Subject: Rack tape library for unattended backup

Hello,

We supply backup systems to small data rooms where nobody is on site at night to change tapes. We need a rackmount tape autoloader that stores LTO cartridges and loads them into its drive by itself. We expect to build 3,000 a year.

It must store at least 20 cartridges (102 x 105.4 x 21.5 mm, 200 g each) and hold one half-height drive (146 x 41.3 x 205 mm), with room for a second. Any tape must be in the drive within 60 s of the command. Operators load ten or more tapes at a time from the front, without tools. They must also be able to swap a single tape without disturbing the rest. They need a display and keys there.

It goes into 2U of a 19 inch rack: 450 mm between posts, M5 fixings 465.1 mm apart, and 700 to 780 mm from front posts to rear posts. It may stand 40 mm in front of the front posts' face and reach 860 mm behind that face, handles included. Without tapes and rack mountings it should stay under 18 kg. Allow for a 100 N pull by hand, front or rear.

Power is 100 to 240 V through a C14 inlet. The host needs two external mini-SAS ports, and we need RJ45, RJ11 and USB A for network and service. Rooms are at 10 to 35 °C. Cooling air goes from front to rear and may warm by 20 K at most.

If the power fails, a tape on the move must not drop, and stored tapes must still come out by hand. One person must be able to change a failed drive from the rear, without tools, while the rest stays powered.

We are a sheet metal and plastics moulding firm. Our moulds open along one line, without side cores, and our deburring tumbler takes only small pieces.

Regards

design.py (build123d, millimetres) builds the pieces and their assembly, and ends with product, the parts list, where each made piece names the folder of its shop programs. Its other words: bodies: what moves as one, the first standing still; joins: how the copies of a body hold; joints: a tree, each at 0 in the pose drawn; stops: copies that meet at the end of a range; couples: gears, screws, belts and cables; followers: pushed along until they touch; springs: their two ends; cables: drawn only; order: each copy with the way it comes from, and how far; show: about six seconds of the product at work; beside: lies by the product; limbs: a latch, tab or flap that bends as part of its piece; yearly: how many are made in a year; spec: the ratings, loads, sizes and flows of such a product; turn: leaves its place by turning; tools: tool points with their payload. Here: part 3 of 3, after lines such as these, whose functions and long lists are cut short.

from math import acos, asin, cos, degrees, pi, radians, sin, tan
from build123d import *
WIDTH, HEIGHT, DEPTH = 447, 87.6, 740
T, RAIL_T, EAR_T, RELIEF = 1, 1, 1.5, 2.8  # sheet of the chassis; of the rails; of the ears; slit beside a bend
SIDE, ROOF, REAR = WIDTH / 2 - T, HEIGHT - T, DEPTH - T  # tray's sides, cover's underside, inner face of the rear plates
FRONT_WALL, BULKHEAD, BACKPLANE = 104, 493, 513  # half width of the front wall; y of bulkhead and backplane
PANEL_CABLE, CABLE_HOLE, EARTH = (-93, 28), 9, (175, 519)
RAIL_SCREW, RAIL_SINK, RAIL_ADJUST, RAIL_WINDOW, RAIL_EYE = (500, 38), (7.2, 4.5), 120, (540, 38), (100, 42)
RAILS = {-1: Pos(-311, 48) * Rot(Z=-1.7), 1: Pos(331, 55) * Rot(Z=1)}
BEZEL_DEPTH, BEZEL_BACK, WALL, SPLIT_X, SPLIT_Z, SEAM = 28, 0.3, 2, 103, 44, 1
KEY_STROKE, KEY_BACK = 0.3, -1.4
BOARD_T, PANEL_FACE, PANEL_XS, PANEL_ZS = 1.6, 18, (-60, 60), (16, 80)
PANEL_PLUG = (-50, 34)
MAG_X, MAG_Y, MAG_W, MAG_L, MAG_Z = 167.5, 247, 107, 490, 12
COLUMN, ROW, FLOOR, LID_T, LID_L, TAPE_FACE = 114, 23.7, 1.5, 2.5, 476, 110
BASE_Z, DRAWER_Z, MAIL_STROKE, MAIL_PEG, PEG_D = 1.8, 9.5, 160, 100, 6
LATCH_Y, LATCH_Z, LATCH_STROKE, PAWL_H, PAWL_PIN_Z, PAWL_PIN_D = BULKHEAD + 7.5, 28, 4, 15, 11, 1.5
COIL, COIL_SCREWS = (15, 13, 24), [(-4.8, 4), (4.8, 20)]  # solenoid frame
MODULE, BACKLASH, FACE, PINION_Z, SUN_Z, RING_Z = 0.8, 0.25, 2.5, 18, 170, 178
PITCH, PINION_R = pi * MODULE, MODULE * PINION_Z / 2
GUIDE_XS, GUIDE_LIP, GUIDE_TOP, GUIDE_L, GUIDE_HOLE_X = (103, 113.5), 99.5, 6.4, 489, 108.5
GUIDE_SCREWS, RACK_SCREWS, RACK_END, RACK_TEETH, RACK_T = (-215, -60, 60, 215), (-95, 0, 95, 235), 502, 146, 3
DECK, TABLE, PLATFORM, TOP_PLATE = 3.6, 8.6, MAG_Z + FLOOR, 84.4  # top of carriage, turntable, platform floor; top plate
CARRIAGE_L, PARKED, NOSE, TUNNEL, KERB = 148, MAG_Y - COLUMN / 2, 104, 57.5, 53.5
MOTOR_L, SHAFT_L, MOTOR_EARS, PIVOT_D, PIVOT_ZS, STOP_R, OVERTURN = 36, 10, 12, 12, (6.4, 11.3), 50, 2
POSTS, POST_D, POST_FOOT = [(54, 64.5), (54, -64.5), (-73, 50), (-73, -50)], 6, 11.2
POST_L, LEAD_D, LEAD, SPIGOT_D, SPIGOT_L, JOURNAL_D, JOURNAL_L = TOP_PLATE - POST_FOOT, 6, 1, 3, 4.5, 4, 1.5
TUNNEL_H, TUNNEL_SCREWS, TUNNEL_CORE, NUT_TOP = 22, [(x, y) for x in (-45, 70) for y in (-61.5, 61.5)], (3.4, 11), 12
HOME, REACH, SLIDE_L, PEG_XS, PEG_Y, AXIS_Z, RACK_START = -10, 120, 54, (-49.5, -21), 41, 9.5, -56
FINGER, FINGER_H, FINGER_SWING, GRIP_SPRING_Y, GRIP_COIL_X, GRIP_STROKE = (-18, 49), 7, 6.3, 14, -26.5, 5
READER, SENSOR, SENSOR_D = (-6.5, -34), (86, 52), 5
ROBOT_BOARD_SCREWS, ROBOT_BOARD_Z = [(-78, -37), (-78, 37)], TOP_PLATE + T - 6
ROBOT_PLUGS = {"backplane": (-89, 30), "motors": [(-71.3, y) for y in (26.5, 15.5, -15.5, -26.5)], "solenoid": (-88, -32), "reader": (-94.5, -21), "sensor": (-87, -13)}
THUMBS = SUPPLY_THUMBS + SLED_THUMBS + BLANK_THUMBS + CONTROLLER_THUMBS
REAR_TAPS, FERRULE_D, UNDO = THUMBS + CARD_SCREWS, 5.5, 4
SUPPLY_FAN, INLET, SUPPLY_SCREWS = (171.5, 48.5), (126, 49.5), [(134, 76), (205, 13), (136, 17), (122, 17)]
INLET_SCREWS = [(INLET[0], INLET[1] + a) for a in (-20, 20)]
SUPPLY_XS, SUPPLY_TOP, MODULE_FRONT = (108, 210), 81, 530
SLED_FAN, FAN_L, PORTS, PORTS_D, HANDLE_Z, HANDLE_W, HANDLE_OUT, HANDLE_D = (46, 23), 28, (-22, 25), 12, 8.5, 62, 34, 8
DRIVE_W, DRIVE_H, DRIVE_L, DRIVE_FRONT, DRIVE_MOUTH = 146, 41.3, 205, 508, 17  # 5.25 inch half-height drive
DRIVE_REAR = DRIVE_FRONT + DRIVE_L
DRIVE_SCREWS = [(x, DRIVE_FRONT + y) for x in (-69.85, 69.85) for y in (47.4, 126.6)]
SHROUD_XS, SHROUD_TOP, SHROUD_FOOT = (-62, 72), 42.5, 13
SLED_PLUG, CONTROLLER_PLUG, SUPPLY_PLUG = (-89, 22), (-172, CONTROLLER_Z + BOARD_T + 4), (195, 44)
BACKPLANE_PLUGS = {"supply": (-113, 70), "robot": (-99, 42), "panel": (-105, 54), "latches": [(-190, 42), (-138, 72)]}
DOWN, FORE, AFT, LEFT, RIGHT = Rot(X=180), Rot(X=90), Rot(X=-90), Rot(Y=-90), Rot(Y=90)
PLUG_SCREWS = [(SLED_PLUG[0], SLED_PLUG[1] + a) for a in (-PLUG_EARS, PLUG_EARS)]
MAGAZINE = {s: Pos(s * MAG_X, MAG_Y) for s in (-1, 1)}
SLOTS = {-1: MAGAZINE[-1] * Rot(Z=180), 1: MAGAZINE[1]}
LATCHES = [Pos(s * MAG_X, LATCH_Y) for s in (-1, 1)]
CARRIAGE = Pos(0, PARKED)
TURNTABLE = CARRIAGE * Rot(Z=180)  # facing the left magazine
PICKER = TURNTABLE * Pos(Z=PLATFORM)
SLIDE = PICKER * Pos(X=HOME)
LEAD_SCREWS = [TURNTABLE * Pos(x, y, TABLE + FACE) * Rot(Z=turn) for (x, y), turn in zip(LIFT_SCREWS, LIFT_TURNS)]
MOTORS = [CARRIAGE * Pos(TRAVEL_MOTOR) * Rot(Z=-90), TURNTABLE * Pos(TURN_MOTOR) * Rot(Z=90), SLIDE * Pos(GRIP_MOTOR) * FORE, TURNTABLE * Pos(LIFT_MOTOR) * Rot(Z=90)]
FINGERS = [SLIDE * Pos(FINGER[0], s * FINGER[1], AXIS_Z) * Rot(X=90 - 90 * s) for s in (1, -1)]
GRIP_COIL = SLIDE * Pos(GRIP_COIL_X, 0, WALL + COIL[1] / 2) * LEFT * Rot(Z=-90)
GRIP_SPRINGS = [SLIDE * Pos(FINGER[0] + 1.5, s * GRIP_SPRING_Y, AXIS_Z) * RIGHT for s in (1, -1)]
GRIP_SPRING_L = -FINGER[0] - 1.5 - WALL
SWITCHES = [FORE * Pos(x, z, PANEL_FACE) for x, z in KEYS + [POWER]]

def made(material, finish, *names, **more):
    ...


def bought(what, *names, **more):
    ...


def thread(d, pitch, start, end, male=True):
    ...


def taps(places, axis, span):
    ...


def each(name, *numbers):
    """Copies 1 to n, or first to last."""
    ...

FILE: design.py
def put(copies, way=None, travel=30):
    copies = [copies] if isinstance(copies, str) else copies
    return {"put": copies, "from": list(way), "travel": travel} if way else {"put": copies}


def stack(copy):
    """Lowered just behind its place, then pushed against the bezel's bosses."""
    return {"put": [copy], "path": [[0, 0.5, 0], [0, 0, 80]]}


def heading(place, x, y):
    return list((place * Pos(x, y)).position - place.position)


def group(name, *steps):
    return {"group": name, "steps": list(steps)}


def spot(place, *point):
    return list((place * Pos(*point)).position)

def joint(name, kind, on, at, axis, span=None, **more):
    return {"name": name, "type": kind, "on": on, "moves": name, "at": list(at), "axis": list(axis), **({"range": list(span)} if span else {}), **more}


def cable(d, finish, *through):
    return {"d": d, "finish": finish, "through": [[body, list(point), list(way)] for body, point, way in through]}


def leads(d, *through):
    """Feed and return, side by side."""
    return [cable(d, colour, *[(body, Vector(point) + Vector(s, s, 0) * d / 2, way) for body, point, way in through]) for s, colour in ((-1, "red plastic"), (1, BLACK))]


def to_robot(plug):
    return "turn", spot(TURNTABLE * Pos(Z=ROBOT_BOARD_Z) * DOWN, *plug, BOARD_T), ABOVE


def to_backplane(plug, way=(0, 1, 0)):
    return "frame", (plug[0], BACKPLANE, plug[1]), way


def behind_slide(side):
    return "lift", spot(PICKER, HOME - SLIDE_L, side, TUNNEL_H), STARBOARD


def bulkhead_run(z):
    """Down beside the right latch, along the floor under the drives' mouths, and up again."""
    y, rise = DRIVE_FRONT - 2.5, (14, 56)
    return [*[("frame", (150 - z, y, up), BELOW) for up in rise[::-1]], *[("frame", (x, y, z), PORT) for x in (135, -70)], *[("frame", (z - 85, y, up), ABOVE) for up in rise]]


ABOVE, BELOW, AHEAD, BEHIND, PORT, STARBOARD = (0, 0, 1), (0, 0, -1), (0, -1, 0), (0, 1, 0), (-1, 0, 0), (1, 0, 0)
ZINC, SILVER, BLACK, GALVANISED = "zinc steel", "#9a989c plastic", "black plastic", "galvanised steel DX51D"
ROLL = radians(PINION_R)  # mm a degree of a pinion on its rack
TRAVEL = (T + CARRIAGE_L / 2 - PARKED, BULKHEAD - CARRIAGE_L / 2 - PARKED)
LIFT = (POST_FOOT + WALL - PLATFORM, TOP_PLATE - T - TUNNEL_H - PLATFORM)
TURN, TURN_RATIO, LIFT_RATIO = (-OVERTURN, 180 + OVERTURN), RING_Z / PINION_Z, 360 / LEAD
UNDONE, REACHED = 360 * UNDO / 0.5, {"grip motor": REACH / ROLL}
MODULES = {"supply": (1, 3), "sled": (4, 5), "blank": (6, 7), "controller": (8, 9)}  # their thumbscrews
FLAT_SCREWS = ["Earth stud", "Ear screw", "Latch screw", "Guide screw", "Plate screw", "Slide screw", "Drive screw"]
MOTOR_JOINTS, MOTOR_SHAFTS = ["travel motor", "turn motor", "grip motor", "lift motor"], [*each("Motor shaft", 3), "Lift shaft-1"]
DETENT_BEND, MAIL_BEND = 3, 3
DECK_RUN = [*[("travel", spot(CARRIAGE, *at), way) for at, way in (((-74, 76, 3), STARBOARD), ((56, 76, 3), STARBOARD), ((74, 72, 5), STARBOARD), ((95, 54, 5), AHEAD), ((95, -30, 5), AHEAD))],
            ("turn", spot(TURNTABLE, -94, 42, 30), ABOVE)]

product = {
    "name": "2U tape library with 24 slots",
    "yearly": 3000,
    "pieces": {
        **made(GALVANISED, ZINC, "Tray", "Bulkhead", "Left divider", "Right divider", "Top plate", "Tunnel top", "Supply plate", "Sled", "Shroud", "Fan guard", "Port housing",
               "Drive blank", "Blank channel", "Controller carrier", "Card blank"),
        **made("steel DC01", "#262628 paint", "Cover"),
        **made("steel DC01", "#1c1c1c paint", "Left ear", "Right ear", "Left rail", "Right rail", "Left extension", "Right extension"),
        **made("PC-ABS V0", SILVER, "Centre bezel", "Left bezel", "Mail bezel", "Right bezel"),
        **made("ABS", "#dcdcda plastic", "Badge", "Key", "Power button"),
        **made("PC", "clear", "Light guide"),
        **made("PC-ABS V0", BLACK, "Magazine base", "Shelf", "Short shelf", "Mail drawer", "Magazine lid"),
        **made("PBT-GF30", BLACK, "Carriage", "Turntable", "Platform", "Sun gear"),
        **made("acetal (POM)", BLACK, "Toothed rack", "Gripper slide"),
        **made("acetal (POM)", "white plastic", "Pinion", "Pawl", "Finger"),
        **made("aluminium 6063-T6", "aluminium", "Guide", "Handle"),
        **made("free-cutting steel 11SMnPb30", "steel", "Lead screw", "Post"),
        **made("brass C360", "brass", "Pivot"),
        **made("spring steel", "steel", "Latch spring", "Finger spring"),
        **made("PET", BLACK, "Marker strip"),
        **made("PET", BLACK, "Pull tab", flexible=True),
        **made("FR4", "green plastic", "Panel board", "Robot board", "Backplane", "Controller board"),
        **bought("flat-head chassis screw M3x6, 120 degrees", *FLAT_SCREWS, finish=ZINC, threads=[thread(3, 0.5, (0, 0, -0.7), (0, 0, -6))]),
        **bought("flat-head chassis screw M3x8, 120 degrees", "Rack screw", finish=ZINC, threads=[thread(3, 0.5, (0, 0, -0.7), (0, 0, -8))]),
        **bought("pan-head screw for plastics 3x8", "Motor screw", finish=ZINC, threads=[thread(3, -1.3, (0, 0, -0.5), (0, 0, -8))]),
        **bought("flat-head screw for plastics 3x80", "Stack screw", finish=ZINC, threads=[thread(3, -1.3, (0, 0, -70), (0, 0, -80))]),
        **bought("flat-head screw for plastics 3x8", "Tunnel screw", finish=ZINC, threads=[thread(3, -1.3, (0, 0, -1), (0, 0, -8))]),
        **bought("countersunk blind rivet 3x5, 120 degrees", "Chassis rivet", "Shroud rivet", finish="steel", set=True),
        **bought("RIVET 3x2", "Blank rivet"),
        **bought("ISO7380 M3x5", "Cover screw", finish="blackened steel"),
        **bought("ISO7380 M4x8", "Handle screw"),
        **bought("ISO7045 M3x5", "Plug screw"),
        **bought("ISO7045 M3x6", "Robot board screw", "Backplane screw", "Supply screw", "Controller screw", "Card screw"),
        **bought("ISO7045 M3x8", "Grip motor screw"),
        **bought("ISO7045 M3x10", "Post screw", "Inlet screw"),
        **bought("ISO7045 M3x16", "Port screw"),
        **bought("ISO7045 M3x35", "Fan screw"),
        **bought("countersunk socket screw M4x10 with locking patch", "Pivot screw", finish=ZINC, threads=[thread(4, 0.7, (0, 0, -2.5), (0, 0, -10))]),
        **bought("TAPPING 2.9x9.5", "Centre screw", "Panel screw", "Bezel screw", "Finger screw"),
        **bought("ISO4032 M3", "Earth nut"),
        **bought("ISO10511 M3", "Grip motor nut"),
        **bought("slotted spring pin 1.5 x 8", "Pawl pin", finish="blackened steel", material="spring steel"),
        **bought("ISO4032 M4", "Rail nut"),
        **bought("ISO7089 M3", "Finger washer"),
        **bought("flat-head chassis screw M4x8, 120 degrees", "Rail screw", finish=ZINC, threads=[thread(4, 0.7, (0, 0, -1), (0, 0, -8))]),
        **bought("toothed lock washer M3 with earth tag", "Earth washer", finish=ZINC),
        **bought("rubber grommet 9 x 6", "Grommet", finish="black rubber", material="rubber"),
        **bought("CLINCH M5", "Post nut"),
        **bought("INSERT M6x8", "Lift nut"),
        **bought("STANDOFF M3x6", "Robot standoff"),
        **bought("STANDOFF M3x10", "Carrier standoff"),
        **bought("STANDOFF M3x20", "Bulkhead standoff"),
        **bought("captive panel screw M3", "Ferrule", finish="#4a66d8 plastic", material="steel", grams=2),
        **bought("captive panel screw M3", "Thumbscrew", finish="#4a66d8 plastic", material="steel", grams=3, threads=[thread(3, 0.5, (0, 0, -0.5), (0, 0, -4.5))]),
        **bought("flanged gear motor 16 mm with encoder 12 V 3 W, 80 rpm 0.12 Nm", "Motor", finish="steel", grams=28),
        **bought("flanged gear motor 16 mm with encoder 12 V 3 W, 80 rpm 0.12 Nm", "Motor shaft", finish="steel"),
        **bought("flanged gear motor 16 mm with encoder 12 V 3 W, 400 rpm 0.025 Nm", "Lift motor", finish="steel", grams=28),
        **bought("flanged gear motor 16 mm with encoder 12 V 3 W, 400 rpm 0.025 Nm", "Lift shaft", finish="steel"),
        **bought("pull solenoid 12 V 8 W at 25% duty, stroke 4", "Latch solenoid", finish=ZINC, grams=22, threads=taps(COIL_SCREWS, "y", (-COIL[1] / 2, 0))),
        **bought("pull solenoid 12 V 8 W at 25% duty, stroke 4", "Latch plunger", finish="steel"),
        **bought("push solenoid 12 V 8 W at 25% duty, stroke 5", "Grip solenoid", finish=ZINC, grams=22, threads=taps(COIL_SCREWS, "y", (-COIL[1] / 2, 0))),
        **bought("push solenoid 12 V 8 W at 25% duty, stroke 5", "Grip plunger", finish="steel"),
        **bought("tact switch 6 x 6 x 9.5", "Switch", "Switch stem", finish=BLACK),
        **bought("LCD display 128 x 64 with green LED backlight 5 V 0.3 W", "Display", finish="#7fe614 plastic", grams=25),
        **bought("barcode scan engine 5 V 0.4 W", "Barcode reader", finish=BLACK, grams=5, threads=taps([(0, -8), (0, 8)], "z", (0, 5))),
        **bought("reflective photo sensor 5 V", "Marker sensor", finish=BLACK),
        **bought("blind-mate socket connector 2 x 7, float 1", "Bay socket", finish=BLACK),
        **bought("supercapacitor cell 2.7 V 3 F, 8 x 20", "Storage cell", finish=BLACK),
        **bought("DC converter module 12 V to 5 V, 16 A", "Converter", finish=BLACK),
        **bought("blind-mate panel socket connector 2 x 7, float 1", "Supply socket", finish=BLACK),
        **bought("blind-mate panel plug connector 2 x 7, float 1", "Sled plug", finish=BLACK, threads=taps(PLUG_SCREWS, "y", (MODULE_FRONT - 5, MODULE_FRONT))),
        **bought("blind-mate board plug connector 2 x 7, float 1", "Controller plug", finish=BLACK),
        **bought("power supply unit 100-240 V to 12 V, 110 W, fused", "Power supply", finish=ZINC, grams=1300, threads=taps(SUPPLY_SCREWS + INLET_SCREWS, "y", (REAR - 8, REAR))),
        **bought("fan 60 x 25 12 V 2 W 22 CFM 45 Pa", "Supply fan", finish=BLACK, grams=60, threads=taps([(a, b) for a in (-25, 25) for b in (-25, 25)], "z", (0, 8))),
        **bought("fan 40 x 28 12 V 3 W 13 CFM 140 Pa", "Sled fan", finish=BLACK, grams=50),
        **bought("IEC C14 inlet 250 V 10 A", "Mains inlet", finish=BLACK, grams=12),
        **bought("LTO tape drive unit, half height, 5 V and 12 V, 28 W", "Tape drive", finish=ZINC, grams=1600, threads=taps(DRIVE_SCREWS, "z", (2 * T, 9))),
        **bought("dual mini-SAS SFF-8088 adapter connector", "Host ports", finish="steel", grams=30),
        **bought("RJ45 jack with magnetics", "Network jack", finish="steel", grams=6),
        **bought("RJ11 jack", "Serial jack", finish=BLACK, grams=3),
        **bought("USB A socket", "USB socket", finish="steel", grams=2),
        **bought("LTO cartridge", "Cartridge", finish="#8c2a24 plastic", grams=200, prop=True),
    },
    "bodies": {
        "frame": ["Tray-1"],
        "left extension": ["Left extension-1"], "right extension": ["Right extension-1"],
        **{f"key {i}": [cap, f"Switch stem-{i}"] for i, cap in enumerate(each("Key", 4) + ["Power button-1"], 1)},
        "left magazine": ["Magazine base-1", "Short shelf-1", *each("Shelf", 2), "Magazine lid-1", *each("Stack screw", 6), "Left bezel-1", "Badge-1", *each("Bezel screw", 4)],
        "right magazine": ["Magazine base-2", *each("Shelf", 3, 5), "Magazine lid-2", *each("Stack screw", 7, 12), "Right bezel-1", *each("Bezel screw", 5, 8), *each("Cartridge", 2, 4)],
        "mail slot": ["Mail drawer-1", "Mail bezel-1", *each("Bezel screw", 9, 10)],
        "left latch": ["Pawl-1", "Latch plunger-1", "Pawl pin-1"], "right latch": ["Pawl-2", "Latch plunger-2", "Pawl pin-2"],
        "travel": ["Carriage-1", "Pivot-1", "Pivot screw-1", "Marker sensor-1", "Motor-1", *each("Motor screw", 2)],
        "turn": ["Turntable-1", "Motor-2", "Lift motor-1", *each("Motor screw", 3, 6), *each("Post", 4), *each("Post screw", 4), "Top plate-1", *each("Plate screw", 4),
                 *each("Robot standoff", 2), "Robot board-1", *each("Robot board screw", 2)],
        "sun": ["Sun gear-1"],
        **{f"lead screw {i}": [f"Lead screw-{i}", f"Pinion-{i + 4}"] for i in (1, 2, 3)},
        "lift": ["Platform-1", *each("Lift nut", 3), "Tunnel top-1", *each("Tunnel screw", 4)],
        "reach": ["Gripper slide-1", "Motor-3", *each("Grip motor screw", 2), *each("Grip motor nut", 2), *each("Finger washer", 2), *each("Finger screw", 2),
                  *each("Finger spring", 2), "Grip solenoid-1", "Barcode reader-1", *each("Slide screw", 4), "Cartridge-1"],
        "release": ["Grip plunger-1"], "finger 1": ["Finger-1"], "finger 2": ["Finger-2"],
        **{name: [shaft, f"Pinion-{i}"] for i, (name, shaft) in enumerate(zip(MOTOR_JOINTS, MOTOR_SHAFTS), 1)},
        "supply": ["Power supply-1", "Supply plate-1", "Supply fan-1", "Mains inlet-1", *each("Supply screw", 8), *each("Inlet screw", 2), *each("Ferrule", 3)],
        "sled": ["Sled-1", "Tape drive-1", *each("Drive screw", 4), "Sled plug-1", *each("Plug screw", 2), "Sled fan-1", "Fan guard-1", *each("Fan screw", 2), "Host ports-1",
                 "Port housing-1", *each("Port screw", 2), "Handle-1", *each("Handle screw", 2), "Pull tab-1", *each("Ferrule", 4, 5), "Shroud-1", *each("Shroud rivet", 2)],
        "blank": ["Drive blank-1", "Blank channel-1", *each("Blank rivet", 6), *each("Ferrule", 6, 7)],
        "controller": ["Controller carrier-1", *each("Carrier standoff", 4), "Controller board-1", *each("Controller screw", 4), "Controller plug-1", "Network jack-1",
                       "Serial jack-1", "USB socket-1", *each("Ferrule", 8, 9)],
        **{f"thumbscrew {i}": [f"Thumbscrew-{i}"] for i in range(1, 10)},
    },
    "joins": [
        *[[copy, host, "press"] for host, copies in {
            "Left rail-1": each("Post nut", 3), "Right rail-1": each("Post nut", 4, 6), "Centre bezel-1": each("Light guide", 4),
            "Bulkhead-1": each("Bulkhead standoff", 6), "Top plate-1": each("Robot standoff", 2), "Platform-1": each("Lift nut", 3), "Supply plate-1": each("Ferrule", 3),
            "Sled-1": each("Ferrule", 4, 5), "Drive blank-1": each("Ferrule", 6, 7), "Controller carrier-1": each("Ferrule", 8, 9) + each("Carrier standoff", 4)}.items() for copy in copies],
        *[[f"Pinion-{i}", shaft, "press"] for i, shaft in enumerate(MOTOR_SHAFTS + each("Lead screw", 3), 1)],
        *[[f"Pawl-{i}", f"{name}-{i}", "press"] for i in (1, 2) for name in ("Latch plunger", "Pawl pin")],
        *[[copy, host, "solder"] for host, copies in {"Panel board-1": ["Display-1", *each("Switch", 5)], "Backplane-1": each("Bay socket", 3) + each("Storage cell", 5) + ["Converter-1"],
                                                      "Controller board-1": ["Controller plug-1", "Network jack-1", "Serial jack-1", "USB socket-1"]}.items() for copy in copies],
        ["Badge-1", "Left bezel-1", "glue"], ["Marker strip-1", "Tray-1", "glue"], ["Marker sensor-1", "Carriage-1", "glue"], ["Pull tab-1", "Sled-1", "glue"],
    ],
    "joints": [
        *[joint(f"{side} extension", "slide", "frame", spot(RAILS[s], 0, *RAIL_SCREW), heading(RAILS[s], 0, 1), (0, RAIL_ADJUST),
                holds_by=[f"{side.title()} extension-1", f"Rail nut-{i}"]) for i, s, side in ((1, -1, "left"), (2, 1, "right"))],
        # Nothing keeps a key down: the dome of its switch returns it
        *[joint(f"key {i}", "slide", "frame", place.position, BEHIND, (0, KEY_STROKE), holds_by=[f"Switch-{i}", f"Switch stem-{i}"]) for i, place in enumerate(SWITCHES, 1)],
        *[joint(f"{side} latch", "slide", "frame", place.position, ABOVE, (0, LATCH_STROKE)) for side, place in zip(("left", "right"), LATCHES)],
        *[joint(f"{side} magazine", "slide", "frame", spot(MAGAZINE[s], 0, 0, MAG_Z), AHEAD, (0, MAG_L + 25), comes_out=True, after={f"{side} latch": LATCH_STROKE})
          for s, side in ((-1, "left"), (1, "right"))],
        # The drawer is pulled by hand and bends its detent aside itself; it has no lock of its own
        joint("mail slot", "slide", "left magazine", spot(SLOTS[-1], 0, MAIL_PEG, DRAWER_Z), AHEAD, (0, MAIL_STROKE), after={"mail detent": MAIL_BEND}),
        joint("travel", "slide", "frame", spot(CARRIAGE, 0, 0, DECK), BEHIND, TRAVEL),
        joint("travel motor", "hinge", "travel", MOTORS[0].position, ABOVE, [mm / ROLL for mm in TRAVEL]),
        joint("turn", "hinge", "travel", spot(CARRIAGE, 0, 0, TABLE), BELOW, TURN),
        joint("turn motor", "hinge", "turn", MOTORS[1].position, BELOW, [angle * TURN_RATIO for angle in TURN]),
        joint("lift motor", "hinge", "turn", MOTORS[3].position, ABOVE, [mm * LIFT_RATIO for mm in LIFT]),
        joint("sun", "hinge", "turn", spot(CARRIAGE, 0, 0, TABLE), ABOVE),
        *[joint(f"lead screw {i}", "hinge", "turn", place.position, ABOVE) for i, place in enumerate(LEAD_SCREWS, 1)],
        joint("lift", "slide", "turn", PICKER.position, ABOVE, LIFT),
        joint("reach", "slide", "lift", SLIDE.position, PORT, (0, REACH), after={"slot detent": DETENT_BEND}),
        joint("grip motor", "hinge", "reach", MOTORS[2].position, AHEAD, (0, REACH / ROLL), after={"slot detent": DETENT_BEND}),
        joint("release", "slide", "reach", GRIP_COIL.position, PORT, (0, GRIP_STROKE), after=REACHED),
        *[joint(f"finger {i}", "hinge", "reach", place.position, axis, (0, FINGER_SWING + 0.1), after=REACHED) for i, place, axis in zip((1, 2), FINGERS, (ABOVE, BELOW))],
        *[joint(name, "slide", "frame", (THUMBS[first - 1][0], REAR, THUMBS[first - 1][1]), BEHIND, (0, 45 if name == "blank" else 240), comes_out=True,
                after={f"thumbscrew {i}": UNDONE for i in range(first, last + 1)}) for name, (first, last) in MODULES.items()],
        # A thumbscrew comes out of the chassis's thread only: it stays in its ferrule and leaves with its module
        *[joint(f"thumbscrew {i}", "screw", "frame", (x, REAR, z), BEHIND, (0, UNDONE), pitch=0.5, comes_out=True) for i, (x, z) in enumerate(THUMBS, 1)],
    ],

    "stops": [
        {"joint": "travel", "at": TRAVEL[0], "between": ["Carriage-1", "Tray-1"]}, {"joint": "travel", "at": TRAVEL[1], "between": ["Carriage-1", "Bulkhead-1"]},
        *[{"joint": "turn", "at": end, "between": ["Turntable-1", "Carriage-1"]} for end in TURN],
        {"joint": "lift", "at": LIFT[0], "between": ["Platform-1", "Turntable-1"]}, {"joint": "lift", "at": LIFT[1], "between": ["Tunnel top-1", "Top plate-1"]},
        *[{"joint": "reach", "at": end, "between": ["Gripper slide-1", "Platform-1"]} for end in (0, REACH)],
        *[{"joint": "mail slot", "at": end, "between": ["Mail drawer-1", "Magazine base-1"]} for end in (0, MAIL_STROKE)],
    ],
    "couples": [
        {"follows": "travel", "drive": "travel motor", "ratio": ROLL, "between": ["Toothed rack-1", "Pinion-1"]},
        {"follows": "turn", "drive": "turn motor", "ratio": 1 / TURN_RATIO, "between": ["Carriage-1", "Pinion-2"]},
        {"follows": "lead screw 1", "drive": "lift motor", "ratio": -1, "between": ["Pinion-5", "Pinion-4"]},
        {"follows": "sun", "drive": "lead screw 1", "ratio": -PINION_Z / SUN_Z, "between": ["Sun gear-1", "Pinion-5"]},
        *[{"follows": f"lead screw {i}", "drive": "sun", "ratio": -SUN_Z / PINION_Z, "between": [f"Pinion-{i + 4}", "Sun gear-1"]} for i in (2, 3)],
        *[{"follows": "lift", "drive": f"lead screw {i}", "ratio": -1 / LIFT_RATIO, "between": [f"Lift nut-{i}", f"Lead screw-{i}"]} for i in (1, 2, 3)],
        {"follows": "reach", "drive": "grip motor", "ratio": ROLL, "between": ["Platform-1", "Pinion-3"]},
    ],
    "limbs": [
        {"name": "slot detent", "of": "Short shelf-1", "box": [[-4, COLUMN - 6.5, -0.1], [30, COLUMN + 1.6, 14]], "at": spot(SLOTS[-1], 30, COLUMN, MAG_Z + 7), "axis": BELOW, "range": [0, DETENT_BEND]},
        {"name": "mail detent", "of": "Mail drawer-1", "box": [[2, MAIL_PEG - 30, BASE_Z + WALL], [6.7, MAIL_PEG - 2, DRAWER_Z + WALL + 0.1]], "at": spot(SLOTS[-1], 4.65, MAIL_PEG - 30, DRAWER_Z + 1), "axis": BELOW, "range": [0, MAIL_BEND]},
    ],
    "followers": [{"joint": f"finger {i}", "between": [f"Finger-{i}", "Grip plunger-1"], "toward": -1} for i in (1, 2)],

    "springs": [
        *[{"copy": f"Latch spring-{i}", "from": [f"{side} latch", spot(place, 0, 0, T + PAWL_H)], "to": ["frame", spot(place, 0, 0, LATCH_Z)]} for i, side, place in zip((1, 2), ("left", "right"), LATCHES)],
        *[{"copy": f"Finger spring-{i}", "from": [f"finger {i}", spot(place, 0, 0, 0)], "to": ["reach", spot(place, 0, 0, GRIP_SPRING_L)]} for i, place in enumerate(GRIP_SPRINGS, 1)],
    ],
    "cables": [
        # Robot: each motor, the gripper's solenoid, the reader and the sensor to the robot board, and that to the backplane
        *leads(1, ("travel", spot(MOTORS[0], 0, 0, MOTOR_L), ABOVE), ("travel", spot(MOTORS[0], 0, 14, MOTOR_L), BELOW), *DECK_RUN, to_robot(ROBOT_PLUGS["motors"][3])),
        *leads(1, ("turn", spot(MOTORS[1], 0, 0, MOTOR_L), ABOVE), to_robot(ROBOT_PLUGS["motors"][2])),
        *leads(1, ("turn", spot(MOTORS[3], 0, 0, MOTOR_L), ABOVE), to_robot(ROBOT_PLUGS["motors"][1])),
        *leads(1, ("reach", spot(MOTORS[2], 0, 8, MOTOR_L - 2), ABOVE), behind_slide(-14), to_robot(ROBOT_PLUGS["motors"][0])),
        *leads(1, ("reach", spot(GRIP_COIL, 0, COIL[1] / 2, 20), ABOVE), behind_slide(11), to_robot(ROBOT_PLUGS["solenoid"])),
        *leads(1, ("reach", spot(SLIDE, *READER, 13), ABOVE), behind_slide(15), to_robot(ROBOT_PLUGS["reader"])),
        *leads(1, ("travel", spot(CARRIAGE, *SENSOR, DECK + 1), AHEAD), ("travel", spot(CARRIAGE, 95, 25, 5), AHEAD), *DECK_RUN[4:], to_robot(ROBOT_PLUGS["sensor"])),
        *leads(1.4, to_backplane(BACKPLANE_PLUGS["robot"], AHEAD), ("frame", (-82, BULKHEAD, 20), AHEAD), ("travel", spot(CARRIAGE, -80, 90, 8), AHEAD), *DECK_RUN, to_robot(ROBOT_PLUGS["backplane"])),
        *leads(1.4, ("frame", spot(FORE, *PANEL_PLUG, PANEL_FACE), PORT), ("frame", (-70, -PANEL_FACE, PANEL_PLUG[1]), PORT), ("frame", (PANEL_CABLE[0], 0, PANEL_CABLE[1]), BEHIND),
               *[("frame", (-111.5, y, GUIDE_TOP + RACK_T + 0.9), BEHIND) for y in (30, BULKHEAD)], ("frame", (-111.5, BACKPLANE - 7, 24), ABOVE), to_backplane(BACKPLANE_PLUGS["panel"])),
        *leads(1, ("frame", spot(LATCHES[0], 0, 0, LATCH_Z + COIL[2]), ABOVE), to_backplane(BACKPLANE_PLUGS["latches"][0])),
        *leads(1, ("frame", spot(LATCHES[1], 0, 0, LATCH_Z + COIL[2]), ABOVE), *bulkhead_run(5.2), to_backplane(BACKPLANE_PLUGS["latches"][1])),
        *leads(2.2, ("frame", (SUPPLY_PLUG[0], BACKPLANE, SUPPLY_PLUG[1]), AHEAD), ("frame", spot(LATCHES[1], 10, 5, 64), PORT), *bulkhead_run(3.4), to_backplane(BACKPLANE_PLUGS["supply"])),
        cable(2.2, "green plastic", ("frame", (SUPPLY_PLUG[0], BACKPLANE, SUPPLY_PLUG[1] - 8), AHEAD), ("frame", (EARTH[0] + 3, EARTH[1], T + 0.5), PORT)),
        # Sled: plug, fan and host ports to the drive
        *leads(2.2, ("sled", (SLED_PLUG[0], MODULE_FRONT, SLED_PLUG[1]), BEHIND), ("sled", (SLED_PLUG[0], DRIVE_REAR, SLED_PLUG[1]), BEHIND), ("sled", (SHROUD_XS[0] - 6, DRIVE_REAR, SLED_PLUG[1]), AHEAD)),
        *leads(1, ("sled", (SLED_FAN[0], DEPTH, SLED_FAN[1]), AHEAD), ("sled", (SLED_FAN[0] - 12, DRIVE_REAR, SLED_FAN[1]), AHEAD)),
        *[cable(4, BLACK, *[("sled", (PORTS[0] + a, y, PORTS[1]), AHEAD) for y in (DEPTH - 18, DRIVE_REAR)]) for a in (-12.5, 12.5)],
        # Supply: live, neutral and earth from the inlet; its fan
        *[cable(2, colour, ("supply", (INLET[0] + a, DEPTH - 15, INLET[1] + b), AHEAD), ("supply", (INLET[0] + a, REAR - 45, 20), BELOW))
          for colour, a, b in (("brown plastic", 2, 7), ("blue plastic", 2, -7), ("green plastic", -2, 0))],
        *leads(1, ("supply", (SUPPLY_FAN[0], REAR - 25, SUPPLY_FAN[1]), AHEAD), ("supply", (SUPPLY_FAN[0], REAR - 45, 20), BELOW)),
    ],
    "order": [
        put("Tray-1"), put("Grommet-1", BEHIND), put("Marker strip-1", ABOVE, 100),
        group("panel", put("Panel board-1"), put("Display-1", AHEAD), put(each("Switch", 5) + each("Switch stem", 5), AHEAD)),
        group("front", put("Centre bezel-1"), put(each("Light guide", 4) + each("Key", 4) + ["Power button-1"], BEHIND, 40), put("@panel", BEHIND, 40), put(each("Panel screw", 4), BEHIND)),
        put("@front", AHEAD), put(each("Centre screw", 4), BEHIND),
        put(each("Guide", 2), ABOVE, 100), put(each("Guide screw", 8), BELOW), put("Toothed rack-1", ABOVE, 100), put(each("Rack screw", 4), ABOVE, 100),
        group("travel drive", put(["Motor-1", "Motor shaft-1"]), put("Pinion-1", BELOW)), group("lift drive", put(["Lift motor-1", "Lift shaft-1"]), put("Pinion-4", BELOW)),
        group("gripper", put("Gripper slide-1"), put(["Motor-3", "Motor shaft-3"], ABOVE), put(each("Grip motor nut", 2), ABOVE), put(each("Grip motor screw", 2), AHEAD), put("Pinion-3", AHEAD),
              put(["Grip solenoid-1", "Grip plunger-1"], ABOVE), put("Barcode reader-1", ABOVE), put(each("Slide screw", 4), BELOW),
              group("finger 1", put("Finger-1"), put("Finger spring-1", PORT)), put("@finger 1", ABOVE), group("finger 2", put("Finger-2"), put("Finger spring-2", PORT)), put("@finger 2", ABOVE),
              put(each("Finger washer", 2), ABOVE), put(each("Finger screw", 2), ABOVE)),
        *[group(f"screw {i}", put(f"Lead screw-{i}"), put(f"Pinion-{i + 4}", BELOW)) for i in (1, 2, 3)],
        group("picker", put("Platform-1"), put(each("Lift nut", 3), ABOVE), put("@gripper", ABOVE), put("Cartridge-1", ABOVE), put("Tunnel top-1", ABOVE), put(each("Tunnel screw", 4), ABOVE),
              *[put(f"@screw {i}", BELOW, 90) for i in (1, 2, 3)]),
        group("table", put("Turntable-1"), put(["Motor-2", "Motor shaft-2"], ABOVE), put("Pinion-2", BELOW), put(each("Motor screw", 3, 4), ABOVE, 60),
              put(each("Post", 4), ABOVE), put(each("Post screw", 4), BELOW)),
        group("top", put("Top plate-1"), put(each("Robot standoff", 2), ABOVE), put("Robot board-1", BELOW), put(each("Robot board screw", 2), BELOW)),
        group("robot", put("Carriage-1"), put("Marker sensor-1", ABOVE), put("@table", ABOVE), put("Sun gear-1", ABOVE, 90), put("Pivot-1", ABOVE, 90), put("Pivot screw-1", BELOW), put("@picker", ABOVE, 90),
              put("@lift drive", ABOVE, 90), put(each("Motor screw", 5, 6), ABOVE, 90), put("@top", ABOVE), put(each("Plate screw", 4), ABOVE)),
        put("@robot", BEHIND, 700), put("@travel drive", ABOVE, 100), put(each("Motor screw", 2), ABOVE, 100),
        group("drawer", put("Mail drawer-1"), put("Mail bezel-1", AHEAD), put(each("Bezel screw", 9, 10), BEHIND, 10)),
        group("left front", put("Left bezel-1"), put("Badge-1", AHEAD)),
        group("left magazine", put("Magazine base-1"), put("@drawer", ABOVE), put("Short shelf-1", ABOVE), put("Shelf-1", ABOVE), put("@left front", AHEAD), put(["Bezel screw-1", "Bezel screw-3"], BEHIND, 10),
              stack("Shelf-2"), put(["Bezel screw-2", "Bezel screw-4"], BEHIND, 10), put("Magazine lid-1", ABOVE), put(each("Stack screw", 6), ABOVE, 90)),
        group("right magazine", put("Magazine base-2"), put("Shelf-3", ABOVE), put("Right bezel-1", AHEAD), put(["Bezel screw-5", "Bezel screw-7"], BEHIND, 10), put("Cartridge-2", ABOVE),
              stack("Shelf-4"), put(["Bezel screw-6", "Bezel screw-8"], BEHIND, 10), put("Cartridge-3", ABOVE), put("Shelf-5", ABOVE), put("Cartridge-4", ABOVE),
              put("Magazine lid-2", ABOVE), put(each("Stack screw", 7, 12), ABOVE, 90)),
        *[put(f"@{side} magazine", AHEAD, MAG_L + 25) for side in ("left", "right")],
        *[group(f"latch {i}", put([f"Latch solenoid-{i}", f"Latch plunger-{i}"]), put(f"Latch spring-{i}", BELOW), put(f"Pawl-{i}", BELOW), put(f"Pawl pin-{i}", PORT)) for i in (1, 2)],
        group("backplane", put("Backplane-1"), put(each("Bay socket", 3) + each("Storage cell", 5) + ["Converter-1"], BEHIND)),
        group("bulkhead", put("Bulkhead-1"), put(each("Bulkhead standoff", 6), AHEAD), put("@latch 1", BEHIND), put("@latch 2", BEHIND), put(each("Latch screw", 4), AHEAD),
              put("@backplane", BEHIND), put("Supply socket-1", BEHIND), put(each("Backplane screw", 6), BEHIND), put("Left divider-1", BEHIND), put(each("Backplane screw", 7, 8), AHEAD)),
        put("@bulkhead", ABOVE, 100), put("Right divider-1", ABOVE, 100),
        put(each("Chassis rivet", 10), BELOW), put(each("Chassis rivet", 11, 12), PORT), put(each("Chassis rivet", 13, 14), STARBOARD),
        put("Earth stud-1", BELOW), put("Earth washer-1", ABOVE), put("Earth nut-1", ABOVE),
        put("Left ear-1", PORT), put(each("Ear screw", 2), PORT), put("Right ear-1", STARBOARD), put(each("Ear screw", 3, 4), STARBOARD),
        put("Cover-1", ABOVE, 100), put(each("Cover screw", 8), ABOVE),
        group("supply", put("Supply plate-1"), put(each("Ferrule", 3) + each("Thumbscrew", 3), BEHIND), put("Supply fan-1", AHEAD), put("Power supply-1", AHEAD, 40), put("Mains inlet-1", BEHIND),
              put(each("Supply screw", 8) + each("Inlet screw", 2), BEHIND)),
        group("sled", put("Sled-1"), put(each("Ferrule", 4, 5) + each("Thumbscrew", 4, 5), BEHIND), put("Handle-1", BEHIND), put(each("Handle screw", 2), AHEAD), put("Pull tab-1", BEHIND, 50),
              put("Sled plug-1", AHEAD), put(each("Plug screw", 2), BEHIND), put("Sled fan-1", BEHIND), put("Fan guard-1", BEHIND), put(each("Fan screw", 2), BEHIND, 40),
              put("Host ports-1", BEHIND), put("Port housing-1", BEHIND), put(each("Port screw", 2), BEHIND), put("Shroud-1", ABOVE, 60), put(each("Shroud rivet", 2), BELOW),
              put("Tape drive-1", ABOVE, 60), put(each("Drive screw", 4), BELOW)),
        group("blank", put("Drive blank-1"), put(each("Ferrule", 6, 7) + each("Thumbscrew", 6, 7), BEHIND), put("Blank channel-1", AHEAD), put(each("Blank rivet", 6), BEHIND)),
        group("card", put("Controller board-1"), put(["Controller plug-1", "Network jack-1", "Serial jack-1", "USB socket-1"], ABOVE)),
        group("controller", put("Controller carrier-1"), put(each("Carrier standoff", 4), BELOW), put(each("Ferrule", 8, 9) + each("Thumbscrew", 8, 9), BEHIND), put("@card", AHEAD, 230),
              put(each("Controller screw", 4), ABOVE)),
        *[put(f"@{name}", BEHIND, 240) for name in MODULES], put("Card blank-1", BEHIND), put(each("Card screw", 2), BEHIND),
        *[step for i, side, out in ((1, "Left", heading(RAILS[-1], -1, 0)), (2, "Right", heading(RAILS[1], 1, 0))) for step in (
            group(f"{side} rail", put(f"{side} rail-1"), put(f"Rail screw-{i}", [-a for a in out]), put(each("Post nut", 3 * i - 2, 3 * i), heading(RAILS[2 * i - 3], 0, 1), 10), put(f"{side} extension-1", out),
                  put(f"Rail nut-{i}", out)),
            put(f"@{side} rail", ABOVE, 100))],
    ],
    "show": [
        {"move": {"key 5": KEY_STROKE}, "seconds": 0.2}, {"move": {"key 5": 0}, "light": True, "seconds": 0.3},
        {"move": {"mail detent": MAIL_BEND}, "seconds": 0.1}, {"move": {"mail slot": MAIL_STROKE}, "seconds": 0.7}, {"move": {"mail slot": 0}, "seconds": 0.5}, {"move": {"mail detent": 0}, "seconds": 0.1},
        {"move": {"travel motor": (DRIVE_FRONT - NOSE - 2 - PARKED) / ROLL, "turn motor": 90 * TURN_RATIO, "lift motor": (DRIVE_MOUTH - PLATFORM) * LIFT_RATIO}, "seconds": 1.2},
        {"move": {"grip motor": 95 / ROLL}, "seconds": 0.7}, {"move": {"grip motor": 0}, "seconds": 0.6},
        {"move": {"right latch": LATCH_STROKE}, "seconds": 0.2}, {"move": {"right magazine": 320}, "seconds": 1}, {"move": {"right magazine": 0}, "seconds": 0.8},
    ],
    "beside": ["Left rail-1", "Right rail-1", "Left extension-1", "Right extension-1"],
    "spec": {
        "mates": [["Right ear-1", "rack 19 2U"], ["Right rail-1", "rack 19 rail"], ["Mains inlet-1", "C14"], ["Network jack-1", "RJ45 jack"], ["Sled fan-1", "fan 40"], ["Sled-1", "fan 40 seat"]],
        "swap": {"pull": BEHIND, "grip": "Handle-1", "release": "thumbscrew 4", "tools": False, "undo": each("Thumbscrew", 4, 5)},
        # Each axis: its stroke, the force it needs (N mm for the turn), and its motor's torque in N mm
        "work": [{"drive": f"{motor} motor", "by": "motor", "out": out, "travel": travel, "newtons": force, "rated": torque}
                 for motor, out, travel, force, torque in (("travel", "travel", 3 * COLUMN, 5, 120), ("turn", "turn", 180, 60, 120), ("lift", "lift", 2 * ROW, 6, 25), ("grip", "reach", REACH, 7, 120))],
        "air": {"in": AHEAD, "watts": 90, "rise": 15}, "volts": 230, "watts": 110, "rated_kg": 25,
    },
}
